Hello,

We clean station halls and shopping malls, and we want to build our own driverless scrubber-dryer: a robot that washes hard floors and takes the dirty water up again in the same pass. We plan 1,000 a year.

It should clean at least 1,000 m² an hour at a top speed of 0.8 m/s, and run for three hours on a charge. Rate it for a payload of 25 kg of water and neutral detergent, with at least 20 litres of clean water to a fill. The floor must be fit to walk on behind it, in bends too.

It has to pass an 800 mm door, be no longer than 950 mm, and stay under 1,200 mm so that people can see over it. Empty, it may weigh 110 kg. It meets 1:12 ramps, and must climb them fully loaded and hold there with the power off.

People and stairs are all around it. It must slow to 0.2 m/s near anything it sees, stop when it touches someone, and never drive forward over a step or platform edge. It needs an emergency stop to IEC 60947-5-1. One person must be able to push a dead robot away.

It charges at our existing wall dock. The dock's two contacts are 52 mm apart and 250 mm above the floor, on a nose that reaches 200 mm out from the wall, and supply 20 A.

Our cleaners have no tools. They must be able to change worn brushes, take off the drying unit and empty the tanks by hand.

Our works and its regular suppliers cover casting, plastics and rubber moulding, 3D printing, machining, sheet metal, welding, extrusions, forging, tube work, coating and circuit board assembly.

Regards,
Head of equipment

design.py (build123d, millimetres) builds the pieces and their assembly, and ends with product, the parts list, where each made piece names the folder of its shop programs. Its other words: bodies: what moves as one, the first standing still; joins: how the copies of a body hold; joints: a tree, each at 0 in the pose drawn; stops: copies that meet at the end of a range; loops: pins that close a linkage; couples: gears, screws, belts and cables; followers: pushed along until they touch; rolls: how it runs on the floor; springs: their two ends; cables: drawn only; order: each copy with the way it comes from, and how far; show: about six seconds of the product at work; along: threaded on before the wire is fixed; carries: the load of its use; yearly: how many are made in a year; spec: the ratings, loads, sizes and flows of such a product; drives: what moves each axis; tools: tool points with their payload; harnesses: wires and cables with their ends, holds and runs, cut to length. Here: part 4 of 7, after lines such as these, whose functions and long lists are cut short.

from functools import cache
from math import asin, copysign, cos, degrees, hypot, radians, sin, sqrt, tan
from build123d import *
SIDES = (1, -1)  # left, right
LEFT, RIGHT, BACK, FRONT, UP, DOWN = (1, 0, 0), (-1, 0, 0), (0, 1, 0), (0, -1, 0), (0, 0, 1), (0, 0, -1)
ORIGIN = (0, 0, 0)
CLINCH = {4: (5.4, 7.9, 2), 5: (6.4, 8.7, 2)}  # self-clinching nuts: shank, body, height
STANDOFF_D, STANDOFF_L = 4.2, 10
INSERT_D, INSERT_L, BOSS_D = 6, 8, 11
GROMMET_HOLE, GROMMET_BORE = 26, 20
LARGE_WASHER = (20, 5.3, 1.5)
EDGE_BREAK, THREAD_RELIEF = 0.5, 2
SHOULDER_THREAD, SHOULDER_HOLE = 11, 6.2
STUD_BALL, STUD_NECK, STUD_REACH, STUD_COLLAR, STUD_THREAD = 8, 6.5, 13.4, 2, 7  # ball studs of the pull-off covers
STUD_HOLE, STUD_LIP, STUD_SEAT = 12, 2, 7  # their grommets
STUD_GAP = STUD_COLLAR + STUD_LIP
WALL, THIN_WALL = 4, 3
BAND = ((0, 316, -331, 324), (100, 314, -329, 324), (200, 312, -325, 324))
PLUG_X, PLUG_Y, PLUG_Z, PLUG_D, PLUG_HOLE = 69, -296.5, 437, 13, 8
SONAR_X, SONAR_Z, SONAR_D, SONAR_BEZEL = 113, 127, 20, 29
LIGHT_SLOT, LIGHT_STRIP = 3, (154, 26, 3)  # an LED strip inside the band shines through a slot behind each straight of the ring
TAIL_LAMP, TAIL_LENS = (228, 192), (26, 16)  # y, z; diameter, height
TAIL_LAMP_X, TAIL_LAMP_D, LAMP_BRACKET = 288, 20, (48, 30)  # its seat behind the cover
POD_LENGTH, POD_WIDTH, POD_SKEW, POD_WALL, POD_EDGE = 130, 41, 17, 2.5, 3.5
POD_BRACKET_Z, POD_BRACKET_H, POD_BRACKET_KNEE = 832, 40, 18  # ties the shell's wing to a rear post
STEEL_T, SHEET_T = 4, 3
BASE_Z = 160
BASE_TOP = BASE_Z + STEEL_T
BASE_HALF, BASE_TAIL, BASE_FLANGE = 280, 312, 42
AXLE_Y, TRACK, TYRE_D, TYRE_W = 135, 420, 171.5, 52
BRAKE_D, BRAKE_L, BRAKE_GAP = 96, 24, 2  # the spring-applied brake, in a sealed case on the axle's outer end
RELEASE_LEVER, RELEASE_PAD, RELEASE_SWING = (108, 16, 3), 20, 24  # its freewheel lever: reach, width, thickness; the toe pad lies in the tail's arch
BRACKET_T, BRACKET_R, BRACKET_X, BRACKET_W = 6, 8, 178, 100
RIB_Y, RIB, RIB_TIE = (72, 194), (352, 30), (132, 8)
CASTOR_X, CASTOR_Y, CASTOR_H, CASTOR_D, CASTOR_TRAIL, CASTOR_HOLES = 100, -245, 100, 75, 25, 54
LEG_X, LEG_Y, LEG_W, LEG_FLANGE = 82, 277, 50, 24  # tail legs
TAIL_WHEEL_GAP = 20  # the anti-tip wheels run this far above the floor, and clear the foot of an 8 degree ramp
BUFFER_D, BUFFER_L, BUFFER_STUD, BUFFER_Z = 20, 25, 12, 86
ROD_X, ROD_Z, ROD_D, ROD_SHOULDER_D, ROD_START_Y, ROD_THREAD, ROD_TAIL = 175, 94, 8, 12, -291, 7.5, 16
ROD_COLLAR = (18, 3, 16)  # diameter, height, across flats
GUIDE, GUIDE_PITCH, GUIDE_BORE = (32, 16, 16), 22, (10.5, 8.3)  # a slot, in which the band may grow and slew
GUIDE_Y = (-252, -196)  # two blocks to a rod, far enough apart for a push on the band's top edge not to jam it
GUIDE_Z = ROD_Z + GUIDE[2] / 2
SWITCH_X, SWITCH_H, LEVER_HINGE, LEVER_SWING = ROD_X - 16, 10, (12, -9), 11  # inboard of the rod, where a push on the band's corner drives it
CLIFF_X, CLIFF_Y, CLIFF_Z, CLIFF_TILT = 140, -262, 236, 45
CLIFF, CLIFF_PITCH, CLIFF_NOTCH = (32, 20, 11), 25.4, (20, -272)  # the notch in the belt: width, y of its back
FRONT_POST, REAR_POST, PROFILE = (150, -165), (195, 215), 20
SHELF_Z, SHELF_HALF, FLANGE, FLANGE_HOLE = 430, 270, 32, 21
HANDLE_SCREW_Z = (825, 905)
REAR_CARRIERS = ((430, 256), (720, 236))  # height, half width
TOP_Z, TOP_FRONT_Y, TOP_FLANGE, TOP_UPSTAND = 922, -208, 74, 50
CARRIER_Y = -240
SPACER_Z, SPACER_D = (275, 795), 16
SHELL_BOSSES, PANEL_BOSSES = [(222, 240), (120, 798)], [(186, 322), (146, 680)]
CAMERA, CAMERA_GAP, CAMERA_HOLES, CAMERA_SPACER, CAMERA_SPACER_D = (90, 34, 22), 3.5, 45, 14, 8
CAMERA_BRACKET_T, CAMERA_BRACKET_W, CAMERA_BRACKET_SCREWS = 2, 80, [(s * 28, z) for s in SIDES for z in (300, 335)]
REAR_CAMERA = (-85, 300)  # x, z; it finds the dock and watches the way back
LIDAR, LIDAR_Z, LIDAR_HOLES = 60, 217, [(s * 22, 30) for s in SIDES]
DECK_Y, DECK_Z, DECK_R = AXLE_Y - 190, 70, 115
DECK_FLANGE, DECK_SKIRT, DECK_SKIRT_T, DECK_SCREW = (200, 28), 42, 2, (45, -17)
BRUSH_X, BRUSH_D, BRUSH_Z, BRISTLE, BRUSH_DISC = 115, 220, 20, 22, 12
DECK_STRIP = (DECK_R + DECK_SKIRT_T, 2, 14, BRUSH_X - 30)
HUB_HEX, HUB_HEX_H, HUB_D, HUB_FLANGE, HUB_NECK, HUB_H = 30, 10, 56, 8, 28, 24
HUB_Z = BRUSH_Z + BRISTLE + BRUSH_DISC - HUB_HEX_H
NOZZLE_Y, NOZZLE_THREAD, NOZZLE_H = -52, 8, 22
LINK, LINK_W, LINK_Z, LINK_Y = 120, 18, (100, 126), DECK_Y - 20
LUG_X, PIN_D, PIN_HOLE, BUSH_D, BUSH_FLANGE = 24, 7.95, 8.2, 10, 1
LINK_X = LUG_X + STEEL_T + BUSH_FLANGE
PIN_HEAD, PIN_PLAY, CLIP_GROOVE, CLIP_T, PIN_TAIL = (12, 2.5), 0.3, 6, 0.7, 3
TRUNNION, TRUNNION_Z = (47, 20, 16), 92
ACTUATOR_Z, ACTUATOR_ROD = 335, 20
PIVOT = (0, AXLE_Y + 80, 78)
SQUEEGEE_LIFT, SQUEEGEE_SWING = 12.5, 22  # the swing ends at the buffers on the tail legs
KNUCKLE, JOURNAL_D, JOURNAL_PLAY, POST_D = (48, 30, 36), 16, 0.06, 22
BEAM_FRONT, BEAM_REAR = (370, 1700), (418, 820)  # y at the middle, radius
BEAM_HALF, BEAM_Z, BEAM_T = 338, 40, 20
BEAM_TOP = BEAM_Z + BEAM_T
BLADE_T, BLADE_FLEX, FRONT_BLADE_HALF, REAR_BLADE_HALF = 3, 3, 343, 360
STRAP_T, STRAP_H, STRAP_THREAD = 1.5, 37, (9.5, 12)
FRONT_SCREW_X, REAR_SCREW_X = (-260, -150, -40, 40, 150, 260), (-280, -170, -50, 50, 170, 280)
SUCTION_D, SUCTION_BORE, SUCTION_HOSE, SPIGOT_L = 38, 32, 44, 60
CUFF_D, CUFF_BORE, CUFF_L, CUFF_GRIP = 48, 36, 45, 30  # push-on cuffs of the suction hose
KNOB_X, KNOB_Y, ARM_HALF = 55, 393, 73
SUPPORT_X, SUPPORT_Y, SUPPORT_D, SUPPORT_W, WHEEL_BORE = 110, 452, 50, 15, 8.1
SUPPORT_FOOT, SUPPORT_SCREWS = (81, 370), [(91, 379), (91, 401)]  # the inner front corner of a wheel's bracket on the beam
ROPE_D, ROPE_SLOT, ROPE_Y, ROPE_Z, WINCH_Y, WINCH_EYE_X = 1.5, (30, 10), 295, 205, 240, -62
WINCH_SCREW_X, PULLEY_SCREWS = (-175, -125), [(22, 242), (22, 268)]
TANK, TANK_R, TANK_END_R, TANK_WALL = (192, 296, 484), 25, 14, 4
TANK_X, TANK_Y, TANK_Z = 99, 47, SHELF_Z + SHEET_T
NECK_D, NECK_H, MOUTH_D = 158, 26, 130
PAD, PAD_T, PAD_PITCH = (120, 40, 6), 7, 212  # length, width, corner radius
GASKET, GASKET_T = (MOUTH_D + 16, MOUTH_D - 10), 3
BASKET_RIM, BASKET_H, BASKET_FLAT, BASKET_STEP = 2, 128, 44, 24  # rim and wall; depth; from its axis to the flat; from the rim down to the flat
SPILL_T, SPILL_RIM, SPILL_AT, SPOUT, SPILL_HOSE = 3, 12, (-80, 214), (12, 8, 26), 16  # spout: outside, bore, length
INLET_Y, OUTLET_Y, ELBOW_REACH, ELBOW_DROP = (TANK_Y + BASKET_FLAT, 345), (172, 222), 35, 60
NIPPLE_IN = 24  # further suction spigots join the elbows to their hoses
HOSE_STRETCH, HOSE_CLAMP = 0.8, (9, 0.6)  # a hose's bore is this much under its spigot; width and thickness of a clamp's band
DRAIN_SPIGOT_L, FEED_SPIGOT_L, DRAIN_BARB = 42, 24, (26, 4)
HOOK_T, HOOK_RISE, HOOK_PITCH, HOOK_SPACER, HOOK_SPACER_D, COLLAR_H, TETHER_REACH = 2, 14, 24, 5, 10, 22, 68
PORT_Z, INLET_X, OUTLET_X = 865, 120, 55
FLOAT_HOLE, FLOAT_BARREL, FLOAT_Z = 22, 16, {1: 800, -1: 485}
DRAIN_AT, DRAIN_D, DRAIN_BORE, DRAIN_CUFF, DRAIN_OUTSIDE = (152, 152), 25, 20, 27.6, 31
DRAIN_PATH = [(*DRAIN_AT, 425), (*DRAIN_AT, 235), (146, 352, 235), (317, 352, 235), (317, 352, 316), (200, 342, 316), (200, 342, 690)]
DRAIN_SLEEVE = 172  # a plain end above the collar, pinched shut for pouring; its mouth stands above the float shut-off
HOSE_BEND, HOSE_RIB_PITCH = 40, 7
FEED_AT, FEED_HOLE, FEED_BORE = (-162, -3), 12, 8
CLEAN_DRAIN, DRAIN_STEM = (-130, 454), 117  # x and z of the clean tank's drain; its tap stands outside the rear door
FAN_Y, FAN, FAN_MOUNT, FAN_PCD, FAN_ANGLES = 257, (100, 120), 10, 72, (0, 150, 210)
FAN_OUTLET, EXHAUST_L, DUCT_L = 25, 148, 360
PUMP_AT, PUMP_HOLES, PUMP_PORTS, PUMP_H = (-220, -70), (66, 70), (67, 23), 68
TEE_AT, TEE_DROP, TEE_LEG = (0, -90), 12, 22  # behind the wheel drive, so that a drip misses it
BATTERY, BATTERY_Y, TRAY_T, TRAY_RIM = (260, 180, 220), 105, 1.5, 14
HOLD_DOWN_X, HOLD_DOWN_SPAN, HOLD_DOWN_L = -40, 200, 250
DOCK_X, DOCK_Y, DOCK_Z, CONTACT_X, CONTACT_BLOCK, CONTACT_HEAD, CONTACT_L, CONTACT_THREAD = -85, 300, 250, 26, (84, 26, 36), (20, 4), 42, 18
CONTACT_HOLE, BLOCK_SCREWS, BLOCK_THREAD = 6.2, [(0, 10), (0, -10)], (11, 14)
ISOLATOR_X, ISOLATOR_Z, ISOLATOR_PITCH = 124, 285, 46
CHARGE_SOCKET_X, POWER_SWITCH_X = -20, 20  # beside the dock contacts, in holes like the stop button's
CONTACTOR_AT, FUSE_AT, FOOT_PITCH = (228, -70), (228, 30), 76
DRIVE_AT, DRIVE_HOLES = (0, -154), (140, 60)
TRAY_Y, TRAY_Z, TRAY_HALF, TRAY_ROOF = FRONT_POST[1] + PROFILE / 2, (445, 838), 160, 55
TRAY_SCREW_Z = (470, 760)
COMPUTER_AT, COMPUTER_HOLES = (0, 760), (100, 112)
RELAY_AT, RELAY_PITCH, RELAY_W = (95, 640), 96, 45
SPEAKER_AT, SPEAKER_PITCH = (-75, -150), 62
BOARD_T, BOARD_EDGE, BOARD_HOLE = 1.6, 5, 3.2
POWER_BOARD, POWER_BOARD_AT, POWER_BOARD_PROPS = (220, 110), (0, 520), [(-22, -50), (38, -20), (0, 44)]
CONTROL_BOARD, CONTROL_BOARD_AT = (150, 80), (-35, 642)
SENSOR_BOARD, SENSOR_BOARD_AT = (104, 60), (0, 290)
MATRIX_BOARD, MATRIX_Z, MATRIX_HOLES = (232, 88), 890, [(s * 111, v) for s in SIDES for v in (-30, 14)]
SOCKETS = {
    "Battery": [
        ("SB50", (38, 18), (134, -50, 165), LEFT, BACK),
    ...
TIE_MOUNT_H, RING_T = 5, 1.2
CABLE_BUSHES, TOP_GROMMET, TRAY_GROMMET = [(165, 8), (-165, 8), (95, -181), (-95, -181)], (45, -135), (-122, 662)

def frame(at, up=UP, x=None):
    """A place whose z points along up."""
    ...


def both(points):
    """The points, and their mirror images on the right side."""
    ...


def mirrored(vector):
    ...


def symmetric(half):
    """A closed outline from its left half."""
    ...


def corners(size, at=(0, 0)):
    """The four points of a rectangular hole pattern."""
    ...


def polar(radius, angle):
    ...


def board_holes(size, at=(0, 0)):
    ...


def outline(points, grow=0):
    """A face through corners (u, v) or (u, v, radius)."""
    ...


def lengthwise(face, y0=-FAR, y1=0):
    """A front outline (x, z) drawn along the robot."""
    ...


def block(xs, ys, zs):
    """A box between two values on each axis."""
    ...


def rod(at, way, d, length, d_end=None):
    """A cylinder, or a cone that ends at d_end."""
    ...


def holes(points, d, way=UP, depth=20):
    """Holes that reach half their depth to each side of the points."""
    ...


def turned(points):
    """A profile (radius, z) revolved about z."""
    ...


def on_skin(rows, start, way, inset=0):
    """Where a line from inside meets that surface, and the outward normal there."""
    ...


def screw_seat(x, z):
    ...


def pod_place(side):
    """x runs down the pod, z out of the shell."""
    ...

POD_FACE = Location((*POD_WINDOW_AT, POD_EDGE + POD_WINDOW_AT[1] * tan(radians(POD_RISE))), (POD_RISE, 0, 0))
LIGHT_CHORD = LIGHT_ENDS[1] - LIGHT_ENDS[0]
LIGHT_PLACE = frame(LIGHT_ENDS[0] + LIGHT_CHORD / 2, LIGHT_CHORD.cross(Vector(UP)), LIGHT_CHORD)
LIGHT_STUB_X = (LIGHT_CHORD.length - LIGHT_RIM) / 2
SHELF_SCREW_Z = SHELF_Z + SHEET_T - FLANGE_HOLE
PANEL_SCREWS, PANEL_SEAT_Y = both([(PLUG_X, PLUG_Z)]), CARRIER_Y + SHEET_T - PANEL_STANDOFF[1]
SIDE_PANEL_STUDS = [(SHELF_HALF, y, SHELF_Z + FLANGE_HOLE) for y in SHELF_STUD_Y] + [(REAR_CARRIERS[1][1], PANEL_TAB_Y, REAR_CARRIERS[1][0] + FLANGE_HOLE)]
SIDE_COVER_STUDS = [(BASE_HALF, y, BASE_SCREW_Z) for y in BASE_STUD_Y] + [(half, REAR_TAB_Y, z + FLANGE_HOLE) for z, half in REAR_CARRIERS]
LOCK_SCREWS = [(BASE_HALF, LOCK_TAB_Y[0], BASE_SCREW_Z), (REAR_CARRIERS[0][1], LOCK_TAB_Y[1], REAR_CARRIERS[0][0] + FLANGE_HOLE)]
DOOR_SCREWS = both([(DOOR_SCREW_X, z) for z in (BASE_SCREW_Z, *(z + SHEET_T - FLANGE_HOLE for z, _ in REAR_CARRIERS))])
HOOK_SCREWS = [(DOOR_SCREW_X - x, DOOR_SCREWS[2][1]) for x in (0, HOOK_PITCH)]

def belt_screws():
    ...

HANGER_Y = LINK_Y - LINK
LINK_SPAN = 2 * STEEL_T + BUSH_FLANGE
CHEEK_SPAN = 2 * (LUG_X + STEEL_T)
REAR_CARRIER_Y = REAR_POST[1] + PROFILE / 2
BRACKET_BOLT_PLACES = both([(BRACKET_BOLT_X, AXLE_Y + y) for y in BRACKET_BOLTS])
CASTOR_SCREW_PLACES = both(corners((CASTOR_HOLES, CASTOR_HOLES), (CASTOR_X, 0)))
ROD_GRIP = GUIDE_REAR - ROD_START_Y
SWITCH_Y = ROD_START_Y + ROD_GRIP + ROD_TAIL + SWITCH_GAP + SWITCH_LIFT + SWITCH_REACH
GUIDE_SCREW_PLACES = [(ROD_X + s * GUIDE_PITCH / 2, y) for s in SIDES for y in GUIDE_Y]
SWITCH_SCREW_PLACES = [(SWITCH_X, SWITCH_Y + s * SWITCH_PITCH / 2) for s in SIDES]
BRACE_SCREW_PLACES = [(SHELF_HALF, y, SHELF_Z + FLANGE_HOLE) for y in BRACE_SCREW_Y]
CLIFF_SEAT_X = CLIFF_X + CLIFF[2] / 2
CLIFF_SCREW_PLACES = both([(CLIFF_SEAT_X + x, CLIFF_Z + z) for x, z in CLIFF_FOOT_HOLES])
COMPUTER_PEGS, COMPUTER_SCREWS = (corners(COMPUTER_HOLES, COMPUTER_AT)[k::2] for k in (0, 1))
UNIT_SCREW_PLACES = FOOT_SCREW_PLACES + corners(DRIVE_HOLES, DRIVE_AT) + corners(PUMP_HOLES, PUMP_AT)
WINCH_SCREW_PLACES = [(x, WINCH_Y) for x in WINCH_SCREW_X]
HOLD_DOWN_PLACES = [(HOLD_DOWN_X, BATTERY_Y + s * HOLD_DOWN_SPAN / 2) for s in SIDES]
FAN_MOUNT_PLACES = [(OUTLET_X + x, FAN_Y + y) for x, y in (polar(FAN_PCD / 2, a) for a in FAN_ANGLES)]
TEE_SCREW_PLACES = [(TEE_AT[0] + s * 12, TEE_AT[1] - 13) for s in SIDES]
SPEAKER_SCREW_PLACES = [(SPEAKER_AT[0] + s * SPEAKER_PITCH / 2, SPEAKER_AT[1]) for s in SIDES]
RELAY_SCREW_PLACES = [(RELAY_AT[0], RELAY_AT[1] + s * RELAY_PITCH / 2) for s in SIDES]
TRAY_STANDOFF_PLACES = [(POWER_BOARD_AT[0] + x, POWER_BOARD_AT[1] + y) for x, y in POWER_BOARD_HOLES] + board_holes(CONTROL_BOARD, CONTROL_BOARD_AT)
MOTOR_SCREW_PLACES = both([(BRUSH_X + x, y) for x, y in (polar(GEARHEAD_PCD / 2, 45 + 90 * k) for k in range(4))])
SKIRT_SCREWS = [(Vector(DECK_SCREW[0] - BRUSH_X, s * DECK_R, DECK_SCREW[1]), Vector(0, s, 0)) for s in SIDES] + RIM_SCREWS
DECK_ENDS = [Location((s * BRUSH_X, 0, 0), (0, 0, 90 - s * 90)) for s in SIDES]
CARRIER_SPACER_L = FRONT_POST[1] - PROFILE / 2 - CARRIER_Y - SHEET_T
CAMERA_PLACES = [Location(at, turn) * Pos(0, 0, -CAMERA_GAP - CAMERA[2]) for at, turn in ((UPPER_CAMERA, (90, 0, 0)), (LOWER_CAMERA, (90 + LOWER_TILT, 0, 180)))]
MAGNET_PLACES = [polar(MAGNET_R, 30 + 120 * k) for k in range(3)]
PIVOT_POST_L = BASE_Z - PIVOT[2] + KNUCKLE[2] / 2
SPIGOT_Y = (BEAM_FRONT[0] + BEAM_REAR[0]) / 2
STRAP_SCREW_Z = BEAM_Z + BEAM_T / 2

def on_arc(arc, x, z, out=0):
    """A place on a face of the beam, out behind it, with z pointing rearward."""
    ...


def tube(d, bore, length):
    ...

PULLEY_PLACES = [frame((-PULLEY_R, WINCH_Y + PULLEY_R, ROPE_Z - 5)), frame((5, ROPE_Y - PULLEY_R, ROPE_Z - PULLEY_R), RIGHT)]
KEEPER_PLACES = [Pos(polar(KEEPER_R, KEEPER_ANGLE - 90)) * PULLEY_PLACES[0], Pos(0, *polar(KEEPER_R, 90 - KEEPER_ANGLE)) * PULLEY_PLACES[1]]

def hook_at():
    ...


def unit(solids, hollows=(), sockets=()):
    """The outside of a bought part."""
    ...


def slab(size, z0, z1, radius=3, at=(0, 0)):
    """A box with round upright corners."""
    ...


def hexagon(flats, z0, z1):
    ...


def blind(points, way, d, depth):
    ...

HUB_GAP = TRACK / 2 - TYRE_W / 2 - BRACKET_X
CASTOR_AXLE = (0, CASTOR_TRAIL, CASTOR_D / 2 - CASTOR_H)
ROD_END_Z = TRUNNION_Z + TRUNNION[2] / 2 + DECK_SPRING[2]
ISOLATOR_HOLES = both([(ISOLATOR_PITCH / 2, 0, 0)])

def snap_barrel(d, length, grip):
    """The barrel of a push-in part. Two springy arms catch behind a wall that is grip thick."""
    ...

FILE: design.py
FAN_HOLES = [(*polar(FAN_PCD / 2, a), 0) for a in FAN_ANGLES]


def make_suction_fan():
    """The origin is the middle of its top. Air comes in from above and leaves below."""
    (d, h), r = FAN, SUCTION_D / 2
    case = turned([(r - 3, 40), (r, 40), (r, 0), (d / 2, 0, 6), (d / 2, -55, 6), (38, -55), (38, -h, 6), (r, -h), (r, -h - FAN_OUTLET), (r - 3, -h - FAN_OUTLET)])
    return unit([case], blind(FAN_HOLES, DOWN, 4, 10), sockets=SOCKETS["Suction fan"])


def make_fan_mount():
    return unit([rod(ORIGIN, UP, 14, FAN_MOUNT), rod(ORIGIN, DOWN, 4, 8)], [rod((0, 0, FAN_MOUNT), DOWN, 4, 8)])


def pipe(path, radius, d, bore):
    """A hose or an elbow along straight runs and bends."""
    with BuildPart() as part:
        with BuildLine() as line:
            FilletPolyline(path, radius=radius)
        with BuildSketch(Plane(path[0], z_dir=Vector(path[1]) - Vector(path[0]))):
            Circle(d / 2)
            Circle(bore / 2, mode=Mode.SUBTRACT)
        sweep(path=line.wire())
    return part.part


def make_air_duct():
    return tube(SUCTION_HOSE, SUCTION_D - HOSE_STRETCH, DUCT_L)


def make_spill_hose():
    return tube(SPILL_HOSE, SPOUT[0] - HOSE_STRETCH, TOP_Z - BASE_Z + 15)


def make_exhaust_hose():
    return tube(SUCTION_HOSE, SUCTION_D - HOSE_STRETCH, EXHAUST_L)


def make_hose_cuff():
    return tube(CUFF_D, CUFF_BORE, CUFF_L)


def make_inlet_elbow():
    return pipe([(0, -16, 0), (0, ELBOW_REACH, 0), (0, ELBOW_REACH, -ELBOW_DROP)], 32, SUCTION_HOSE, SUCTION_D - HOSE_STRETCH)


def make_hose_clamp(d):
    """DIN 3017."""
    (w, t), r = HOSE_CLAMP, d / 2
    housing = [block((r - 1, r + 9), (-8, 8), (-w / 2 - 1, w / 2 + 1)), frame((r + 5, 8, 0), BACK) * hexagon(7, 0, 6)]
    return unit([*holes([ORIGIN], d + 2 * t, depth=w), *housing], holes([ORIGIN], d))


def make_float_shutoff():  # the ball is loose in the cage
    """An elbow over a cage, in which a ball rises with the water."""
    cage = turned([(SUCTION_D / 2, -26), (25, -26), (25, -90, 4), (0, -90), (0, -88), (23, -88), (23, -30), (SUCTION_D / 2, -30)])
    slots = [Rot(0, 0, 45 * k) * block((-30, 30), (-5, 5), (-80, -38)) for k in range(4)]
    ball = Pos(0, 0, -67.5) * Solid.make_sphere(21)
    return unit([pipe([(0, 12, 0), (0, -26, 0), (0, -26, -28)], 25, SUCTION_D + 5, CUFF_BORE), Pos(0, -26) * (cage - slots + ball)])


def make_float_switch():
    return unit([rod((0, 0, 2), UP, 28, 6), rod((0, 0, 2), DOWN, FLOAT_BARREL, 16), rod(ORIGIN, DOWN, 8, 30), rod((0, 0, -28), DOWN, 15, 40)], sockets=SOCKETS["Float switch"])

def make_float_bush():
    """Squeezed between the switch and the tank's wall, behind which its lip catches."""
    r, bore = FLOAT_HOLE / 2 + 0.5, FLOAT_BARREL / 2 - 0.2
    return unit([turned([(bore, 2), (14, 2), (14, 0), (r, 0), (r, -TANK_WALL - 0.5), (r + 0.3, -TANK_WALL - 0.5), (r - 1, -10), (bore, -10)])])


def cord_loop(*points):
    """A moulded-on cord through three points (x, z)."""
    with BuildPart() as part:
        with BuildLine(Plane.XZ) as cord:
            ThreePointArc(*points)
        with BuildSketch(Plane(cord.wire() @ 0, z_dir=cord.wire() % 0)):
            Circle(1.5)
        sweep(path=cord.wire())
    return part.part


def make_drain_hose():
    """Corrugated, with a plain cuff at each end, and a loop by which it is lifted off its hook."""
    with BuildLine() as line:
        FilletPolyline(DRAIN_PATH, radius=HOSE_BEND)
    way = line.wire()
    count = int((way.length - 100) / HOSE_RIB_PITCH)
    rib = turned([(DRAIN_D / 2 + 0.6, -1.9), (DRAIN_OUTSIDE / 2, -1.2), (DRAIN_OUTSIDE / 2, 1.2), (DRAIN_D / 2 + 0.6, 1.9)])
    ribs = [frame(way.position_at(u), way.tangent_at(u)) * rib for u in ((50 + k * HOSE_RIB_PITCH) / way.length for k in range(count))]
    r = DRAIN_D / 2 + 0.6
    collar = Pos(DRAIN_PATH[-1]) * turned([(r, -30), (DRAIN_OUTSIDE / 2, -30), (DRAIN_OUTSIDE / 2, 0), (19, 0), (19, COLLAR_H), (17, COLLAR_H), (17, DRAIN_SLEEVE), (r, DRAIN_SLEEVE)])
    loop = Pos(DRAIN_PATH[-1]) * cord_loop((16, COLLAR_H + 5), (TETHER_REACH, 0), (14.5, -COLLAR_H))
    over_barb = rod((*DRAIN_AT, TANK_Z + TANK_WALL - DRAIN_SPIGOT_L), UP, DRAIN_D - 2 * EDGE_BREAK, DRAIN_BARB[1], DRAIN_BARB[0])
    return unit([pipe(DRAIN_PATH, HOSE_BEND, DRAIN_CUFF, DRAIN_D - HOSE_STRETCH) - over_barb, *ribs, collar, loop])


def make_drain_cap():
    """The origin is the mouth of the hose. The plug is tight in it, with a bead that stretches the sleeve further."""
    r = DRAIN_D / 2 + 0.9
    plug = turned([(0, -20), (r - 1, -20), (r + 0.4, -16), (r, -14), (r, 0), (19, 0), (19, 10, 2), (0, 10)])
    return unit([plug, cord_loop((-17, 5), (-34, -12), (-18, -30))])


def make_star_knob():
    lobes = [rod((*polar(19, 60 * k), 8), UP, 11, 20) for k in range(6)]
    return unit([turned([(0, 0), (8, 0), (8, 10), (17, 12), (17, 22, 3), (0, 22)]), rod(ORIGIN, DOWN, 6, 16)], lobes)


# ---- Standard parts. Machine screws that have no lock nut carry a locking patch ----
def make_cap_screw(d, length):
    """ISO 4762."""
    head, key = {3: (5.5, 2.5), 4: (7, 3), 5: (8.5, 4), 6: (10, 5), 8: (13, 6)}[d]
    return unit([rod(ORIGIN, UP, head, d), rod(ORIGIN, DOWN, d, length)], [hexagon(key, 0.45 * d, d)])


def make_button_screw(d, length):
    """ISO 7380."""
    head, key = {5: (9.5, 3), 6: (10.5, 4)}[d]
    return unit([turned([(0, -length), (d / 2, -length), (d / 2, 0), (head / 2, 0), (0.45 * head, 0.22 * d), (0.2 * head, 0.55 * d), (0, 0.55 * d)])], [hexagon(key, 0.15 * d, d)])


def make_tapping_screw(d, length):
    head = [(0.95 * d, 0), (0.95 * d, 0.48 * d), (0.6 * d, 0.83 * d), (0, 0.83 * d)]
    return unit([turned([(0, -length), (0.1 * d, -length), (d / 2, 0.8 * d - length), (d / 2, 0), *head])])


def make_shoulder_screw(length):
    """8 mm shoulder and M6 thread; head and thread are those of ISO 7379. The origin is the end of the shoulder."""
    return unit([rod(ORIGIN, DOWN, 6, SHOULDER_THREAD), rod(ORIGIN, UP, 7.98, length), rod((0, 0, length), UP, 13, 5.5)], [hexagon(4, length + 2, length + 6)])


def make_nut(d, flats, height, collar=0):
    return unit([hexagon(flats, 0, height), rod(ORIGIN, UP, 0.94 * flats, height + collar)], holes([ORIGIN], d, depth=40))


def make_clinch_nut(d):
    shank, body, height = CLINCH[d]
    return unit([rod(ORIGIN, DOWN, shank, 0.9), rod(ORIGIN, UP, body, height)], holes([ORIGIN], d))


def make_insert():
    return unit([rod(ORIGIN, DOWN, INSERT_D, INSERT_L)], holes([ORIGIN], 5))


def make_slot_nut():
    """The origin is on the profile's face; the slot runs along y."""
    section = symmetric([(2.9, -0.4), (2.9, -1.8), (5.2, -1.8), (5.2, -3.1), (2.8, -5.5)])
    return unit([lengthwise(outline(section), -6, 6)], holes([ORIGIN], 5))


def make_clip():
    """DIN 6799."""
    return unit([rod(ORIGIN, UP, 12, CLIP_T)], [*holes([ORIGIN], CLIP_GROOVE), block((0, 10), (-2.6, 2.6), (-1, 2))])


def make_bush():
    return unit([rod(ORIGIN, DOWN, BUSH_D + 0.06, STEEL_T), rod(ORIGIN, UP, 15, BUSH_FLANGE - 0.1)], holes([ORIGIN], 8.02))


def make_cable_bush():
    return unit([rod(ORIGIN, UP, GROMMET_HOLE + 4, 2), *snap_barrel(GROMMET_HOLE - 0.1, 8, STEEL_T + 0.2)], holes([ORIGIN], GROMMET_BORE))


def make_grommet():
    t, r, lip = SHEET_T, GROMMET_HOLE / 2, GROMMET_HOLE / 2 + 2
    return unit([turned([(GROMMET_BORE / 2, -2, 1), (lip, -2, 1), (lip, 0), (r, 0), (r, t), (lip, t), (lip, t + 2, 1), (GROMMET_BORE / 2, t + 2, 1)])])


def make_ball_stud():
    """The origin is the face of the boss."""
    ball = Pos(0, 0, STUD_REACH) * Solid.make_sphere(STUD_BALL / 2)
    return unit([rod(ORIGIN, DOWN, 5, STUD_THREAD), hexagon(10, 0, STUD_COLLAR), rod(ORIGIN, UP, STUD_NECK, STUD_REACH), ball])


def make_stud_grommet(t):
    """For a sheet t thick, with a tapered nose that the stud spreads. The origin is on the sheet's outer face."""
    bore, r = STUD_NECK / 2, STUD_HOLE / 2
    nose = [(r + 0.45, t), (r + 0.45, STUD_SEAT - 1.2), (r - 0.2, STUD_SEAT), (bore, STUD_SEAT)]
    return unit([turned([(bore, -STUD_LIP, 1), (r + STUD_LIP, -STUD_LIP, 1), (r + STUD_LIP, 0), (r, 0), (r, t), *nose])])


def make_tie_mount():
    return unit([slab((19, 19), 0, 1.5, 2), slab((9, 9), 0, 5, 1)], [block((-2.5, 2.5), (-10, 10), (1.5, 3.5))])


# ---- Where each copy stands ----
PLACES = {}


def place(name, *places):
    """Notes the places of further copies of a piece, and gives their names."""
    known = PLACES.setdefault(name, [])
    known += places or [Location()]
    return [f"{name}-{k + 1}" for k in range(len(known) - max(len(places), 1), len(known))]


def place_of(copy):
    name, _, number = copy.rpartition("-")
    return PLACES[name][int(number) - 1]


def axis_of(copy, own=UP):
    """One of a copy's own directions, in the product."""
    where = place_of(copy)
    return tuple(round(v, 5) + 0.0 for v in (where * Pos(own)).position - where.position)


def placed(name, piece):
    return [where * piece for where in PLACES[name]]


def level(points, z, way=UP):
    """Places at plan points (x, y)."""
    return [frame((x, y, z), way, LEFT) for x, y in points]


def upright(points, y, way):
    """Places at points (x, z) as seen from the front."""
    return [frame((x, y, z), way, LEFT) for x, z in points]


def sideways(points, way=1):
    """Places on both sides whose z points outward (way 1) or inward."""
    return [frame((s * x, y, z), (s * way, 0, 0), UP) for s in SIDES for x, y, z in points]


def within(where, points, z=0, way=UP):
    """Places at points (x, y) of another place."""
    return [where * p for p in level([p[:2] for p in points], z, way)]


def plates(x, y, z):
    """A pair of upright steel plates whose inner faces lie x from the middle."""
    return [frame((start, y, z), LEFT, BACK) for start in (x, -x - STEEL_T)]


def on_surface(rows, starts, way, inset=0):
    return [frame(*on_skin(rows, start, way, inset)) for start in starts]


# Welded base
base_plate = place("Base plate", Pos(0, 0, BASE_Z))
ribs = place("Cross rib", *[frame((0, y + STEEL_T / 2, BASE_Z - RIB[1]), FRONT, LEFT) for y in RIB_Y])
BRIDGE_PLACE = Pos(0, CASTOR_Y, CASTOR_H)
bridge = place("Castor bridge", BRIDGE_PLACE)
bumper_brackets = [copy for hand in ("left", "right") for copy in place(f"Bumper bracket {hand}", Pos(0, 0, GUIDE_Z))]
braces = place("Side brace", *plates(SHELF_HALF, 0, BASE_TOP))
hangers = place("Link hanger", *plates(LUG_X, HANGER_Y, LINK_Z[0]))
cheeks = place("Actuator cheek", *plates(LUG_X, DECK_Y, BASE_TOP))
dock_plate = place("Dock plate", frame((0, DOCK_Y + STEEL_T, BASE_TOP), FRONT, LEFT))
battery_tray = place("Battery tray", Pos(0, BATTERY_Y, BASE_TOP))
LEG_PLACES = [frame((s * LEG_X, LEG_Y, 0), (s, 0, 0), (0, s, 0)) for s in SIDES]
tail_legs = place("Tail leg", *LEG_PLACES)
lamp_brackets = place("Lamp bracket", *[Location((s * TAIL_LAMP_X, TAIL_LAMP[0], BASE_TOP), (0, 0, 90 - s * 90)) for s in SIDES])
cable_bushes = place("Cable bush", *level(CABLE_BUSHES, BASE_TOP))
base_nuts = place("Clinch nut M5", *upright(DOOR_SCREWS[::3], BASE_TAIL - STEEL_T, FRONT), *[p * Pos(0, 0, STEEL_T) for p in sideways(LOCK_SCREWS[:1], -1)])
base_grommets = place("Wide stud grommet", *sideways(SIDE_COVER_STUDS[:2], -1))

# Running gear
wheel_brackets = place("Wheel bracket", *[Location((s * BRACKET_X, AXLE_Y, TYRE_D / 2), (0, 0, 90 - s * 90)) for s in SIDES])
stators = place("Wheel stator", *sideways([(BRACKET_X, AXLE_Y, TYRE_D / 2)]))
BRAKE_PLACES = [frame((s * ((TRACK + TYRE_W) / 2 + BRAKE_GAP + BRAKE_L), AXLE_Y, TYRE_D / 2), (s, 0, 0), BACK) for s in SIDES]
brakes = place("Wheel brake", *BRAKE_PLACES)
brake_levers = place("Brake lever", *[p * Location((0, 0, 0.05), (0, 0, s * RELEASE_SWING / 2)) for p, s in zip(BRAKE_PLACES, SIDES)])
rotors, tyres = (place(name, *sideways([(BRACKET_X + HUB_GAP, AXLE_Y, TYRE_D / 2)])) for name in ("Wheel rotor", "Tyre"))
axle_nuts = place("Axle nut", *sideways([(BRACKET_X - BRACKET_T, AXLE_Y, TYRE_D / 2)], -1))
bracket_bolts = place("Screw M8x20", *level(BRACKET_BOLT_PLACES, BASE_Z - BRACKET_T, DOWN))
bracket_nuts = place("Nut M8", *[p * Rot(0, 0, 30) for p in level(BRACKET_BOLT_PLACES, BASE_TOP)])
CASTOR_PLACES = level(both([(CASTOR_X, CASTOR_Y)]), CASTOR_H)
castor_plates, castor_forks = (place(name, *CASTOR_PLACES) for name in ("Castor plate", "Castor fork"))
castor_wheels = place("Castor wheel", *[p * frame(CASTOR_AXLE, LEFT) for p in CASTOR_PLACES])
castor_screws = place("Screw M6x16", *within(BRIDGE_PLACE, CASTOR_SCREW_PLACES, -3, DOWN))
castor_nuts = place("Lock nut M6", *within(BRIDGE_PLACE, CASTOR_SCREW_PLACES, STEEL_T))

# Upper frame
POSTS = both([FRONT_POST, REAR_POST])
posts = place("Post", *level(POSTS, BASE_TOP))
post_foot_screws = place("Screw M5x16", *level(POSTS, BASE_Z, DOWN))
post_top_screws = place("Screw M5x16", *level(POSTS, TOP_Z + SHEET_T))
SHELF_SLOTS = upright(both([(FRONT_POST[0], SHELF_SCREW_Z)]), TRAY_Y, BACK) + upright(both([(REAR_POST[0], SHELF_SCREW_Z)]), REAR_POST[1] - PROFILE / 2, FRONT)
TRAY_SLOTS = upright(both([(FRONT_POST[0], z) for z in TRAY_SCREW_Z]), TRAY_Y, BACK)
REAR_SLOTS = upright(both([(REAR_POST[0], z + FLANGE_HOLE) for z, _ in REAR_CARRIERS]), REAR_CARRIER_Y, BACK)
SPACER_SLOTS = upright(both([(FRONT_POST[0], z) for z in SPACER_Z]), FRONT_POST[1] - PROFILE / 2, FRONT)
HANDLE_SLOTS = [frame((s * (REAR_POST[0] + PROFILE / 2), REAR_POST[1], z), (s, 0, 0), (0, s, 0)) for s in SIDES for z in HANDLE_SCREW_Z]
POD_SLOTS = upright(both([(REAR_POST[0], POD_BRACKET_Z)]), REAR_POST[1] - PROFILE / 2, FRONT)
SLOTS = sorted(SHELF_SLOTS + TRAY_SLOTS + REAR_SLOTS + SPACER_SLOTS + HANDLE_SLOTS + POD_SLOTS, key=lambda p: p.position.Z)
slot_nuts = place("Slot nut", *SLOTS)
shelf_screws, tray_screws, rear_carrier_screws, handle_bracket_screws = (
    place("Screw M5x8", *[p * Pos(0, 0, SHEET_T) for p in slots]) for slots in (SHELF_SLOTS, TRAY_SLOTS, REAR_SLOTS, HANDLE_SLOTS)
)
shelf = place("Shelf", Pos(0, 0, SHELF_Z))
brace_screws = place("Screw M4x8", *[p * Pos(0, 0, SHEET_T) for p in sideways(BRACE_SCREW_PLACES, -1)])
shelf_grommets, fan_carrier_grommets, upper_carrier_grommets = (
    place("Stud grommet", *sideways(row, -1)) for row in (SIDE_PANEL_STUDS[:2], SIDE_COVER_STUDS[2:3], SIDE_PANEL_STUDS[2:] + SIDE_COVER_STUDS[3:])
)
fan_carrier, upper_carrier = (place(name, Pos(0, 0, z)) for name, (z, _) in zip(("Fan carrier", "Upper carrier"), REAR_CARRIERS))
fan_carrier_nuts, upper_carrier_nuts = (place("Clinch nut M5", *upright(row, BASE_TAIL - SHEET_T, FRONT)) for row in (DOOR_SCREWS[1::3], DOOR_SCREWS[2::3] + HOOK_SCREWS[1:]))
fan_carrier_nuts += place("Clinch nut M5", *[p * Pos(0, 0, SHEET_T) for p in sideways(LOCK_SCREWS[1:], -1)])
TRAY_PLACE, CARRIER_PLACE = (frame((0, y + SHEET_T, 0), FRONT, LEFT) for y in (TRAY_Y, CARRIER_Y))
tray = place("Electronics tray", TRAY_PLACE)
tray_grommet = place("Grommet", TRAY_PLACE * Pos(*TRAY_GROMMET))
cover_carrier = place("Cover carrier", CARRIER_PLACE)
carrier_grommets = place("Stud grommet", *upright(both(PANEL_BOSSES), CARRIER_Y, BACK))
carrier_spacers = place("Carrier spacer", *SPACER_SLOTS)
carrier_screws = place("Screw M5x70", *[p * Pos(0, 0, CARRIER_SPACER_L + SHEET_T) for p in SPACER_SLOTS])
top_frame = place("Top frame", Pos(0, 0, TOP_Z))
top_grommet = place("Grommet", Pos(*TOP_GROMMET, TOP_Z))
handle_brackets = [copy for s, hand in zip(SIDES, ("left", "right")) for copy in place(f"Handle bracket {hand}", frame((s * (REAR_POST[0] + PROFILE / 2), 0, 0), (s, 0, 0), (0, s, 0)))]

# Brush deck
DECK_PLACE = Pos(0, DECK_Y, DECK_Z)
BRUSHES = both([(BRUSH_X, DECK_Y)])
deck_plate = place("Deck plate", DECK_PLACE)
deck_lugs = place("Deck lug", *plates(LUG_X, LINK_Y, DECK_Z + SHEET_T))
deck_skirt = place("Deck skirt", DECK_PLACE * Pos(0, 0, SHEET_T))
RIM_PLACES = [DECK_PLACE * side for side in DECK_ENDS]
deck_rims, skirt_strips = (place(name, *RIM_PLACES) for name in ("Deck rim", "Skirt strip"))
skirt_screws = place("Screw M3x8", *[p * frame(at + out * (DECK_SKIRT_T + DECK_STRIP[1]), out) for p in RIM_PLACES for at, out in SKIRT_SCREWS])
brush_motors, brush_shafts = (place(name, *level(BRUSHES, DECK_Z + SHEET_T)) for name in ("Brush motor", "Brush shaft"))
motor_screws = place("Screw M6x12", *within(DECK_PLACE, MOTOR_SCREW_PLACES, 0, DOWN))
hubs = place("Brush hub", *level(BRUSHES, HUB_Z))
magnets = [place("Magnet", *within(hub, MAGNET_PLACES, HUB_HEX_H)) for hub in level(BRUSHES, HUB_Z)]
hub_washers = place("Large washer", *level(BRUSHES, HUB_Z, DOWN))
hub_screws = place("Screw M5x10", *level(BRUSHES, HUB_Z - LARGE_WASHER[2], DOWN))
brushes, brush_rings = (place(name, *level(BRUSHES, BRUSH_Z)) for name in ("Brush", "Brush ring"))
NOZZLE_PLACES = within(DECK_PLACE, both([(BRUSH_X, NOZZLE_Y)]), SHEET_T)
nozzles = place("Water nozzle", *NOZZLE_PLACES)
nozzle_nuts = place("Nozzle nut", *within(DECK_PLACE, both([(BRUSH_X, NOZZLE_Y)]), 0, DOWN))
links = place("Deck link", *[p for z in LINK_Z for p in plates(LINK_X, HANGER_Y, z)])
bushes = [place("Link bush", *[frame((s * LINK_X, y, z), (-s, 0, 0)) for y in (HANGER_Y, LINK_Y)]) for z in LINK_Z for s in SIDES]
PIN_PLACES = [sideways([(LINK_X + STEEL_T, y, z) for z in LINK_Z], -1) for y in (HANGER_Y, LINK_Y)]
hanger_pins, deck_pins = (place("Link pin", *pair) for pair in PIN_PLACES)
hanger_clips, deck_clips = (place("Retaining clip", *[p * Pos(0, 0, LINK_SPAN + PIN_PLAY + 0.05) * Rot(0, 0, 90) for p in pair]) for pair in PIN_PLACES)
ACTUATOR_PIN_PLACE = frame((-CHEEK_SPAN / 2, DECK_Y, ACTUATOR_Z), LEFT, DOWN)
actuator_pin = place("Actuator pin", ACTUATOR_PIN_PLACE)
actuator_clip = place("Retaining clip", ACTUATOR_PIN_PLACE * Pos(0, 0, CHEEK_SPAN + PIN_PLAY + 0.05))
deck_actuator = place("Deck actuator", Pos(0, DECK_Y, ACTUATOR_Z))
deck_rod = place("Deck actuator rod", Pos(0, DECK_Y, ROD_END_Z))
trunnion = place("Trunnion", Pos(0, DECK_Y, TRUNNION_Z))
push_rod = place("Push rod", Pos(0, DECK_Y, TRUNNION_Z - TRUNNION[2] / 2))
deck_spring = place("Deck spring", Pos(0, DECK_Y, TRUNNION_Z + TRUNNION[2] / 2))
trunnion_screws = place("Short shoulder screw", *sideways([(TRUNNION[0] / 2, DECK_Y, TRUNNION_Z)]))

# Squeegee, raised
SQUEEGEE = Pos(PIVOT) * Rot(SQUEEGEE_LIFT, 0, 0) * Pos(-Vector(PIVOT))
pivot_post = place("Pivot post", Pos(*PIVOT[:2], BASE_Z - PIVOT_POST_L))
pivot_bolt = place("Screw M8x20", Pos(*PIVOT[:2], BASE_TOP))
knuckle = place("Knuckle", Pos(PIVOT))
pivot_washer = place("Large washer", *level([PIVOT[:2]], BASE_Z - PIVOT_POST_L, DOWN))
pivot_screw = place("Screw M5x10", *level([PIVOT[:2]], BASE_Z - PIVOT_POST_L - LARGE_WASHER[2], DOWN))
knuckle_screws = place("Short shoulder screw", *sideways([(KNUCKLE[0] / 2, *PIVOT[1:])]))
squeegee_arm = place("Squeegee arm", SQUEEGEE * Pos(0, 0, BEAM_TOP))
beam, front_blade, rear_blade, front_strap, rear_strap = (place(name, SQUEEGEE) for name in ("Squeegee beam", "Front blade", "Rear blade", "Front strap", "Rear strap"))
suction_spigot = place("Suction spigot", SQUEEGEE * Pos(0, SPIGOT_Y, BEAM_Z))
lower_cuff = place("Hose cuff", SQUEEGEE * Pos(0, SPIGOT_Y, BEAM_Z + SPIGOT_L - CUFF_GRIP))
strap_screws = place("Screw M5x12", *[SQUEEGEE * on_arc(BEAM_FRONT, x, STRAP_SCREW_Z, -BLADE_T - STRAP_T) * Rot(180, 0, 0) for x in FRONT_SCREW_X])
strap_screws += place("Screw M5x12", *[SQUEEGEE * on_arc(BEAM_REAR, x, STRAP_SCREW_Z, BLADE_T + STRAP_T) for x in REAR_SCREW_X])
knobs = place("Star knob", *within(SQUEEGEE, both([(KNOB_X, KNOB_Y)]), BEAM_TOP + STEEL_T))
support_brackets = [copy for hand in ("left", "right") for copy in place(f"Support bracket {hand}", SQUEEGEE * Pos(0, 0, BEAM_TOP))]
support_fixings = place("Screw M5x12", *within(SQUEEGEE, both(SUPPORT_SCREWS), BEAM_TOP + STEEL_T))
SUPPORT_PLACES = [SQUEEGEE * p for p in sideways([(SUPPORT_X, SUPPORT_Y, SUPPORT_D / 2 + BLADE_FLEX)])]
support_wheels = place("Support wheel", *[p * Pos(0, 0, 0.5) for p in SUPPORT_PLACES])
support_screws = place("Long shoulder screw", *SUPPORT_PLACES)
support_nuts = place("Lock nut M6", *[p * frame((0, 0, -STEEL_T), DOWN) for p in SUPPORT_PLACES])
TAIL_WHEEL_PLACES = sideways([(LEG_X + STEEL_T, LEG_Y, TAIL_WHEEL_GAP + SUPPORT_D / 2)])
tail_wheels = place("Support wheel", *[p * Pos(0, 0, 0.5) for p in TAIL_WHEEL_PLACES])
tail_wheel_screws = place("Long shoulder screw", *TAIL_WHEEL_PLACES)
BUFFER_PLACES = sideways([(LEG_X, LEG_Y, BUFFER_Z)], -1)
buffers = place("Buffer", *BUFFER_PLACES)
leg_nuts = place("Lock nut M6", *[p * frame((0, 0, -STEEL_T), DOWN) for p in TAIL_WHEEL_PLACES + BUFFER_PLACES])
pulley_bracket = place("Pulley bracket")
pulley_bracket_screws = place("Screw M4x8", *level(PULLEY_SCREWS, BASE_TOP + SHEET_T))
pulleys = place("Rope pulley", *[p * Pos(0, 0, 0.5) for p in PULLEY_PLACES])
pulley_screws = place("Shoulder screw", *PULLEY_PLACES)
pulley_nuts, rope_keepers = (place(name, *[p * frame((0, 0, -SHEET_T), DOWN) for p in row]) for name, row in (("Lock nut M6", PULLEY_PLACES), ("Screw M4x12", KEEPER_PLACES)))
winch, winch_rod = (place(name, Pos(WINCH_EYE_X, WINCH_Y, ROPE_Z)) for name in ("Squeegee actuator", "Squeegee actuator rod"))
winch_screws = place("Screw M5x12", *level(WINCH_SCREW_PLACES, BASE_Z, DOWN))

# Water and air
TANKS = both([(TANK_X, TANK_Y)])
MOUTH_Z = TANK_Z + TANK[2] + NECK_H
recovery_tank, clean_tank = (place(name, p) for name, p in zip(("Recovery tank", "Clean tank"), level(TANKS, TANK_Z)))
inlet_pipe = place("Inlet pipe", frame((INLET_X, INLET_Y[0], PORT_Z), BACK))
outlet_pipe = place("Outlet pipe", frame((OUTLET_X, OUTLET_Y[0], PORT_Z), BACK))
drain_spigot = place("Drain spigot", *level([DRAIN_AT], TANK_Z + TANK_WALL, DOWN))
CLEAN_DRAIN_Y = TANK_Y + TANK[1] / 2 - TANK_WALL
feed_spigot = place("Feed spigot", *level([FEED_AT], TANK_Z + TANK_WALL, DOWN), *upright([CLEAN_DRAIN], CLEAN_DRAIN_Y, BACK))
drain_tap = place("Drain tap", *upright([CLEAN_DRAIN], CLEAN_DRAIN_Y + FEED_SPIGOT_L, FRONT))
feed_tap = place("Feed tap", Pos(*FEED_AT, TANK_Z + TANK_WALL - FEED_SPIGOT_L))
shutoff = place("Float shutoff", Pos(OUTLET_X, OUTLET_Y[0], PORT_Z))
basket = place("Debris basket", Pos(*TANKS[0], MOUTH_Z + GASKET_T))
GASKET_PLACES = [Pos(*at, MOUTH_Z + rim) for at, rim in zip(TANKS, (GASKET_T + BASKET_RIM, 0))]
tank_gaskets, basket_gasket = place("Tank gasket", *GASKET_PLACES), place("Basket gasket", Pos(*TANKS[0], MOUTH_Z))
tank_lids = place("Tank lid", *[p * Pos(0, 0, GASKET_T) for p in GASKET_PLACES])
tank_pads = place("Tank pad", *level(corners((2 * TANK_X, PAD_PITCH), (0, TANK_Y)), TOP_Z, DOWN))
spill_tray, spill_hose = place("Spill tray", Pos(0, 0, TOP_Z + SHEET_T)), place("Spill hose", *level([SPILL_AT], TOP_Z - 1, DOWN))
FLOAT_PLACES = upright([(s * TANK_X, FLOAT_Z[s]) for s in SIDES], TANK_Y - TANK[1] / 2, FRONT)
float_switches, float_bushes = (place(name, *FLOAT_PLACES) for name in ("Float switch", "Float bush"))
FAN_PLACE = Pos(OUTLET_X, FAN_Y, SHELF_Z - FAN_MOUNT)
fan = place("Suction fan", FAN_PLACE)
fan_mounts = place("Fan mount", *level(FAN_MOUNT_PLACES, SHELF_Z - FAN_MOUNT))
fan_screws = place("Screw M4x8", *level(FAN_MOUNT_PLACES, TANK_Z))
EXHAUST_PLACE = FAN_PLACE * frame((0, 0, -FAN[1] - 2), DOWN, RIGHT)
exhaust_hose, exhaust_clamp = place("Exhaust hose", EXHAUST_PLACE), place("Hose clamp 44", EXHAUST_PLACE * Pos(0, 0, FAN_OUTLET / 2))
air_duct, drain_hose = place("Air duct", Pos(OUTLET_X, FAN_Y, SHELF_Z + 8)), place("Drain hose")
inlet_elbow = place("Inlet elbow", Pos(INLET_X, INLET_Y[1], PORT_Z))
elbow_clamp = place("Hose clamp 44", frame((INLET_X, INLET_Y[1] - 8, PORT_Z), BACK, UP))
NIPPLE_PLACE = frame((INLET_X, INLET_Y[1] + ELBOW_REACH, PORT_Z - ELBOW_DROP + NIPPLE_IN), DOWN, RIGHT)
nipple, nipple_clamp = place("Suction spigot", NIPPLE_PLACE), place("Hose clamp 44", NIPPLE_PLACE * Pos(0, 0, NIPPLE_IN / 2))
upper_cuff = place("Hose cuff", NIPPLE_PLACE * Pos(0, 0, SPIGOT_L - CUFF_GRIP))
outlet_elbow = place("Outlet elbow", Pos(OUTLET_X, OUTLET_Y[1], PORT_Z))
OUTLET_NIPPLE_PLACE = frame((OUTLET_X, FAN_Y, PORT_Z - ELBOW_DROP + NIPPLE_IN), DOWN, RIGHT)
outlet_nipple = place("Suction spigot", OUTLET_NIPPLE_PLACE)
outlet_clamps = place("Hose clamp 44", frame((OUTLET_X, OUTLET_Y[1] - 8, PORT_Z), BACK, UP), OUTLET_NIPPLE_PLACE * Pos(0, 0, NIPPLE_IN / 2))
duct_clamps = place("Hose clamp 44", OUTLET_NIPPLE_PLACE * Pos(0, 0, SPIGOT_L - 15), frame((OUTLET_X, FAN_Y, SHELF_Z + 19), UP, LEFT))
drain_clamp = place("Hose clamp 28", frame(Vector(DRAIN_PATH[0]) - (0, 0, 20), UP, LEFT))
drain_cap = place("Drain cap", Pos(Vector(DRAIN_PATH[-1]) + (0, 0, DRAIN_SLEEVE)))
hose_hook = place("Hose hook", Pos(hook_at()))
hook_spacers = place("Hook spacer", *upright(HOOK_SCREWS, screw_seat(*HOOK_SCREWS[0]), BACK))
pump = place("Water pump", Pos(*PUMP_AT, BASE_TOP))
STRAINER_PLACE, VALVE_PLACE = (Pos(PUMP_AT[0], PUMP_AT[1] + y, BASE_TOP + PUMP_H) for y in PUMP_PORTS)
strainer, water_valve = place("Strainer", STRAINER_PLACE), place("Water valve", VALVE_PLACE)
water_tee = place("Water tee", Pos(*TEE_AT, SHELF_Z))
tee_screws = place("Screw M3x8", *level(TEE_SCREW_PLACES, SHELF_Z - 4, DOWN))

# Supply and controls
BATTERY_PLACE = Pos(0, BATTERY_Y, BASE_TOP + TRAY_T)
BATTERY_TOP = BASE_TOP + TRAY_T + BATTERY[2]
battery = place("Battery", BATTERY_PLACE)
hold_down_rods = place("Hold down rod", *level(HOLD_DOWN_PLACES, BASE_Z - 10 + HOLD_DOWN_L))
rod_nuts = place("Lock nut M6", *level(HOLD_DOWN_PLACES, BASE_Z, DOWN))
hold_down_bar = place("Hold down bar", Pos(HOLD_DOWN_X, BATTERY_Y, BATTERY_TOP))
hold_down_nuts = place("Lock nut M6", *level(HOLD_DOWN_PLACES, BATTERY_TOP + STEEL_T))
contactor, main_fuse, wheel_drive = (place(name, Pos(*at, BASE_TOP)) for name, at in (("Contactor", CONTACTOR_AT), ("Main fuse", FUSE_AT), ("Wheel drive", DRIVE_AT)))
unit_screws = place("Screw M4x8", *level(UNIT_SCREW_PLACES, BASE_TOP + 4))
DOCK_PLACE = frame((DOCK_X, DOCK_Y + STEEL_T, DOCK_Z), BACK, LEFT)
ISOLATOR_PLACE = frame((ISOLATOR_X, DOCK_Y, ISOLATOR_Z), BACK, LEFT)
isolator = place("Isolator", ISOLATOR_PLACE)
charge_socket, power_switch = (place(name, *upright([(x, DOCK_Z)], DOCK_Y + STEEL_T, BACK)) for name, x in (("Charge socket", CHARGE_SOCKET_X), ("Power switch", POWER_SWITCH_X)))
dock_nuts = place("Panel nut", *[p * Rot(0, 0, 30) for p in upright([(CHARGE_SOCKET_X, DOCK_Z), (POWER_SWITCH_X, DOCK_Z)], DOCK_Y, FRONT)])
TERMINALS = {  # the studs of the main circuit, in their unit's coordinates: seat, way of the wire, axis
    "fuse in": (main_fuse[0], (0, -18, 20), RIGHT, UP),
    "fuse out": (main_fuse[0], (0, 18, 20), BACK, UP),
    "switch in": (isolator[0], (14, 0, -36), LEFT, DOWN),
    "switch out": (isolator[0], (-14, 0, -36), FRONT, DOWN),
    "in": (contactor[0], (0, -15, 58), RIGHT, UP),
    "out": (contactor[0], (0, 15, 58), RIGHT, UP),
}
terminal_boots = place("Terminal boot", *[place_of(copy) * frame(at, axis, out) for copy, at, out, axis in TERMINALS.values()])
contact_block = place("Contact block", DOCK_PLACE)
dock_screws = place("Screw M4x12", *within(ISOLATOR_PLACE, ISOLATOR_HOLES, STEEL_T), *within(DOCK_PLACE, BLOCK_SCREWS, -STEEL_T, DOWN))
contacts = place("Charging contact", *within(DOCK_PLACE, both([(CONTACT_X, 0)]), CONTACT_BLOCK[1], DOWN))
contact_nuts, terminal_nuts = (place("Nut M6", *within(DOCK_PLACE, both([(CONTACT_X, 0)]), z, DOWN)) for z in (0, -5.2 - RING_T))
tray_standoffs = place("Standoff", *within(TRAY_PLACE, TRAY_STANDOFF_PLACES))
TRAY_UNIT_SCREWS = COMPUTER_SCREWS + RELAY_SCREW_PLACES
computer_pegs = place("Short shoulder screw", *within(TRAY_PLACE, COMPUTER_PEGS, SHEET_T))
peg_nuts = place("Lock nut M6", *within(TRAY_PLACE, COMPUTER_PEGS, 0, DOWN))
tray_nuts = place("Clinch nut M4", *within(TRAY_PLACE, TRAY_UNIT_SCREWS, 0, DOWN))
computer, safety_relay = (place(name, TRAY_PLACE * Pos(*at, SHEET_T)) for name, at in (("Computer", COMPUTER_AT), ("Safety relay", RELAY_AT)))
power_board, control_board = (place(name, TRAY_PLACE * Pos(*at, STANDOFF_L)) for name, at in (("Power board", POWER_BOARD_AT), ("Control board", CONTROL_BOARD_AT)))

electronics_screws = place("Screw M4x10", *within(TRAY_PLACE, TRAY_UNIT_SCREWS, SHEET_T + 4)) + place("Screw M3x8", *within(TRAY_PLACE, TRAY_STANDOFF_PLACES, STANDOFF_L + BOARD_T))
SENSOR_PLACE = upright([SENSOR_BOARD_AT], CARRIER_Y, BACK)[0]
sensor_standoffs = place("Standoff", *within(SENSOR_PLACE, board_holes(SENSOR_BOARD)))
sensor_board = place("Sensor board", SENSOR_PLACE * Pos(0, 0, STANDOFF_L))
sensor_board_screws = place("Screw M3x8", *within(SENSOR_PLACE, board_holes(SENSOR_BOARD), STANDOFF_L + BOARD_T))
MATRIX_PLACE = frame((0, TOP_FRONT_Y + SHEET_T, MATRIX_Z), FRONT, LEFT)
matrix_standoffs = place("Standoff", *within(MATRIX_PLACE, MATRIX_HOLES))
matrix_board = place("Matrix board", MATRIX_PLACE * Pos(0, 0, STANDOFF_L))
matrix_screws = place("Screw M3x8", *within(MATRIX_PLACE, MATRIX_HOLES, STANDOFF_L + BOARD_T))
speaker = place("Speaker", Pos(*SPEAKER_AT, TOP_Z))
speaker_screws = place("Screw M3x8", *level(SPEAKER_SCREW_PLACES, TOP_Z - 4, DOWN))

# Sensors
LIDAR_PLACE = Pos(0, CARRIER_Y - LIDAR / 2, LIDAR_Z)
lidar = place("Lidar", LIDAR_PLACE) + place("Lidar window", LIDAR_PLACE)
lidar_screws = place("Screw M4x10", *within(CARRIER_PLACE, [(x, LIDAR_Z + z) for x, z in LIDAR_HOLES], 0, DOWN))
camera_bracket = place("Camera bracket")
camera_nuts = place("Clinch nut M4", *within(CARRIER_PLACE, CAMERA_BRACKET_SCREWS, 0, DOWN))
camera_bracket_screws = place("Screw M4x8", *within(CARRIER_PLACE, CAMERA_BRACKET_SCREWS, SHEET_T + CAMERA_BRACKET_T))
front_cameras = place("Front camera", *CAMERA_PLACES)
CAMERA_SCREWS = both([(CAMERA_HOLES / 2, 0)])
camera_spacers = place("Camera spacer", *within(CAMERA_PLACES[1], CAMERA_SCREWS, -CAMERA_SPACER))
camera_screws = place("Screw M3x8", *within(CAMERA_PLACES[0], CAMERA_SCREWS, -CAMERA_BRACKET_T, DOWN))
camera_screws += place("Screw M3x20", *within(CAMERA_PLACES[1], CAMERA_SCREWS, -CAMERA_BRACKET_T - CAMERA_SPACER, DOWN))
REAR_CAMERA_PLACE = upright([REAR_CAMERA], DOCK_Y + STEEL_T, BACK)[0]
rear_camera = place("Rear camera", REAR_CAMERA_PLACE)
rear_camera_screws = place("Screw M3x8", *within(REAR_CAMERA_PLACE, CAMERA_SCREWS, -STEEL_T, DOWN))
SWITCH_PLACES = [frame((s * SWITCH_X, SWITCH_Y, GUIDE_Z - SWITCH_H / 2), (0, 0, s), BACK) for s in SIDES]
switches, switch_levers = (place(name, *SWITCH_PLACES) for name in ("Bumper switch", "Switch lever"))
nose_screws = place("Screw M3x14", *level(both(SWITCH_SCREW_PLACES), GUIDE_Z - SWITCH_H, DOWN))
cliff_brackets = place("Cliff bracket", *[frame((s * CLIFF_SEAT_X, CARRIER_Y, CLIFF_Z), FRONT, (s, 0, 0)) for s in SIDES])
cliff_bracket_screws = place("Screw M3x8", *upright(CLIFF_SCREW_PLACES, CARRIER_Y - SHEET_T, FRONT))
CLIFF_PLACES = [frame((s * CLIFF_X, CLIFF_Y, CLIFF_Z), RIGHT, (0, *polar(1, 180 - CLIFF_TILT))) for s in SIDES]
cliff_sensors = place("Cliff sensor", *CLIFF_PLACES)
cliff_screws = place("Screw M3x14", *[p for at, s in zip(CLIFF_PLACES, SIDES) for p in within(at, both([(CLIFF_PITCH / 2, 0)]), s * CLIFF[2] / 2, (0, 0, s))])

# Bumper
guide_blocks = place("Guide block", *level(both([(ROD_X, y) for y in GUIDE_Y]), ROD_Z))
guide_screws = place("Screw M4x20", *level(both(GUIDE_SCREW_PLACES), GUIDE_Z - GUIDE[2], DOWN))
front_band, bumper = place("Front band"), place("Bumper")
ROD_PLACES = upright(both([(ROD_X, ROD_Z)]), ROD_START_Y, BACK)
band_inserts, bumper_rods = place("Insert", *ROD_PLACES), place("Bumper rod", *[p * Rot(0, 0, 90) for p in ROD_PLACES])
bumper_springs = place("Bumper spring", *[p * Pos(0, 0, ROD_COLLAR[1]) for p in ROD_PLACES])
bumper_clips = place("Retaining clip", *[p * Pos(0, 0, ROD_GRIP + 0.02) * Rot(0, 0, -90) for p in ROD_PLACES])
LIGHT_PLACES = [LIGHT_PLACE, frame(mirrored(LIGHT_PLACE.position), mirrored(Plane(LIGHT_PLACE).z_dir), -mirrored(LIGHT_CHORD))]
light_guides = place("Light guide left", LIGHT_PLACES[0]) + place("Light guide right", LIGHT_PLACES[1])
LIGHT_LEAD = Plane(LIGHT_PLACE).to_local_coords(on_skin(BAND, (LIGHT_PLACE * Pos(LIGHT_STUB_X, 0, -30)).position, Plane(LIGHT_PLACE).z_dir, WALL + LIGHT_STRIP[2])[0])
light_strips = place("Light strip left", LIGHT_PLACES[0]) + place("Light strip right", LIGHT_PLACES[1])
SONAR_PLACES = on_surface(BAND, both([(SONAR_X, 0, SONAR_Z)]), FRONT)
sonars = place("Sonar", *SONAR_PLACES)

# Covers
belt = place("Belt")
belt_fixings = place("Screw M4x8", *level(belt_screws(), BASE_TOP + THIN_WALL))
main_shell, front_panel = place("Main shell"), place("Front panel")
shell_inserts = place("Insert", *upright(both(SHELL_BOSSES), CARRIER_Y, BACK))
shell_screws = place("Screw M5x10", *upright(both(SHELL_BOSSES), CARRIER_Y + SHEET_T, BACK))
panel_inserts, panel_studs = (place(name, *upright(both(PANEL_BOSSES), CARRIER_Y - STUD_GAP, BACK)) for name in ("Insert", "Ball stud"))
panel_standoffs = place("Long standoff", *within(CARRIER_PLACE, PANEL_SCREWS))
panel_screws = place("Screw M4x10", *upright(PANEL_SCREWS, PANEL_SEAT_Y - THIN_WALL, FRONT))
hole_plugs = place("Hole plug", *upright(PANEL_SCREWS, PLUG_Y, FRONT))
POD_PLACES = [pod_place(s) for s in SIDES]
pods = place("Pod left", POD_PLACES[0]) + place("Pod right", POD_PLACES[1])
SIDE_CAMERA = POD_FACE * Pos(0, 0, -POD_WALL)
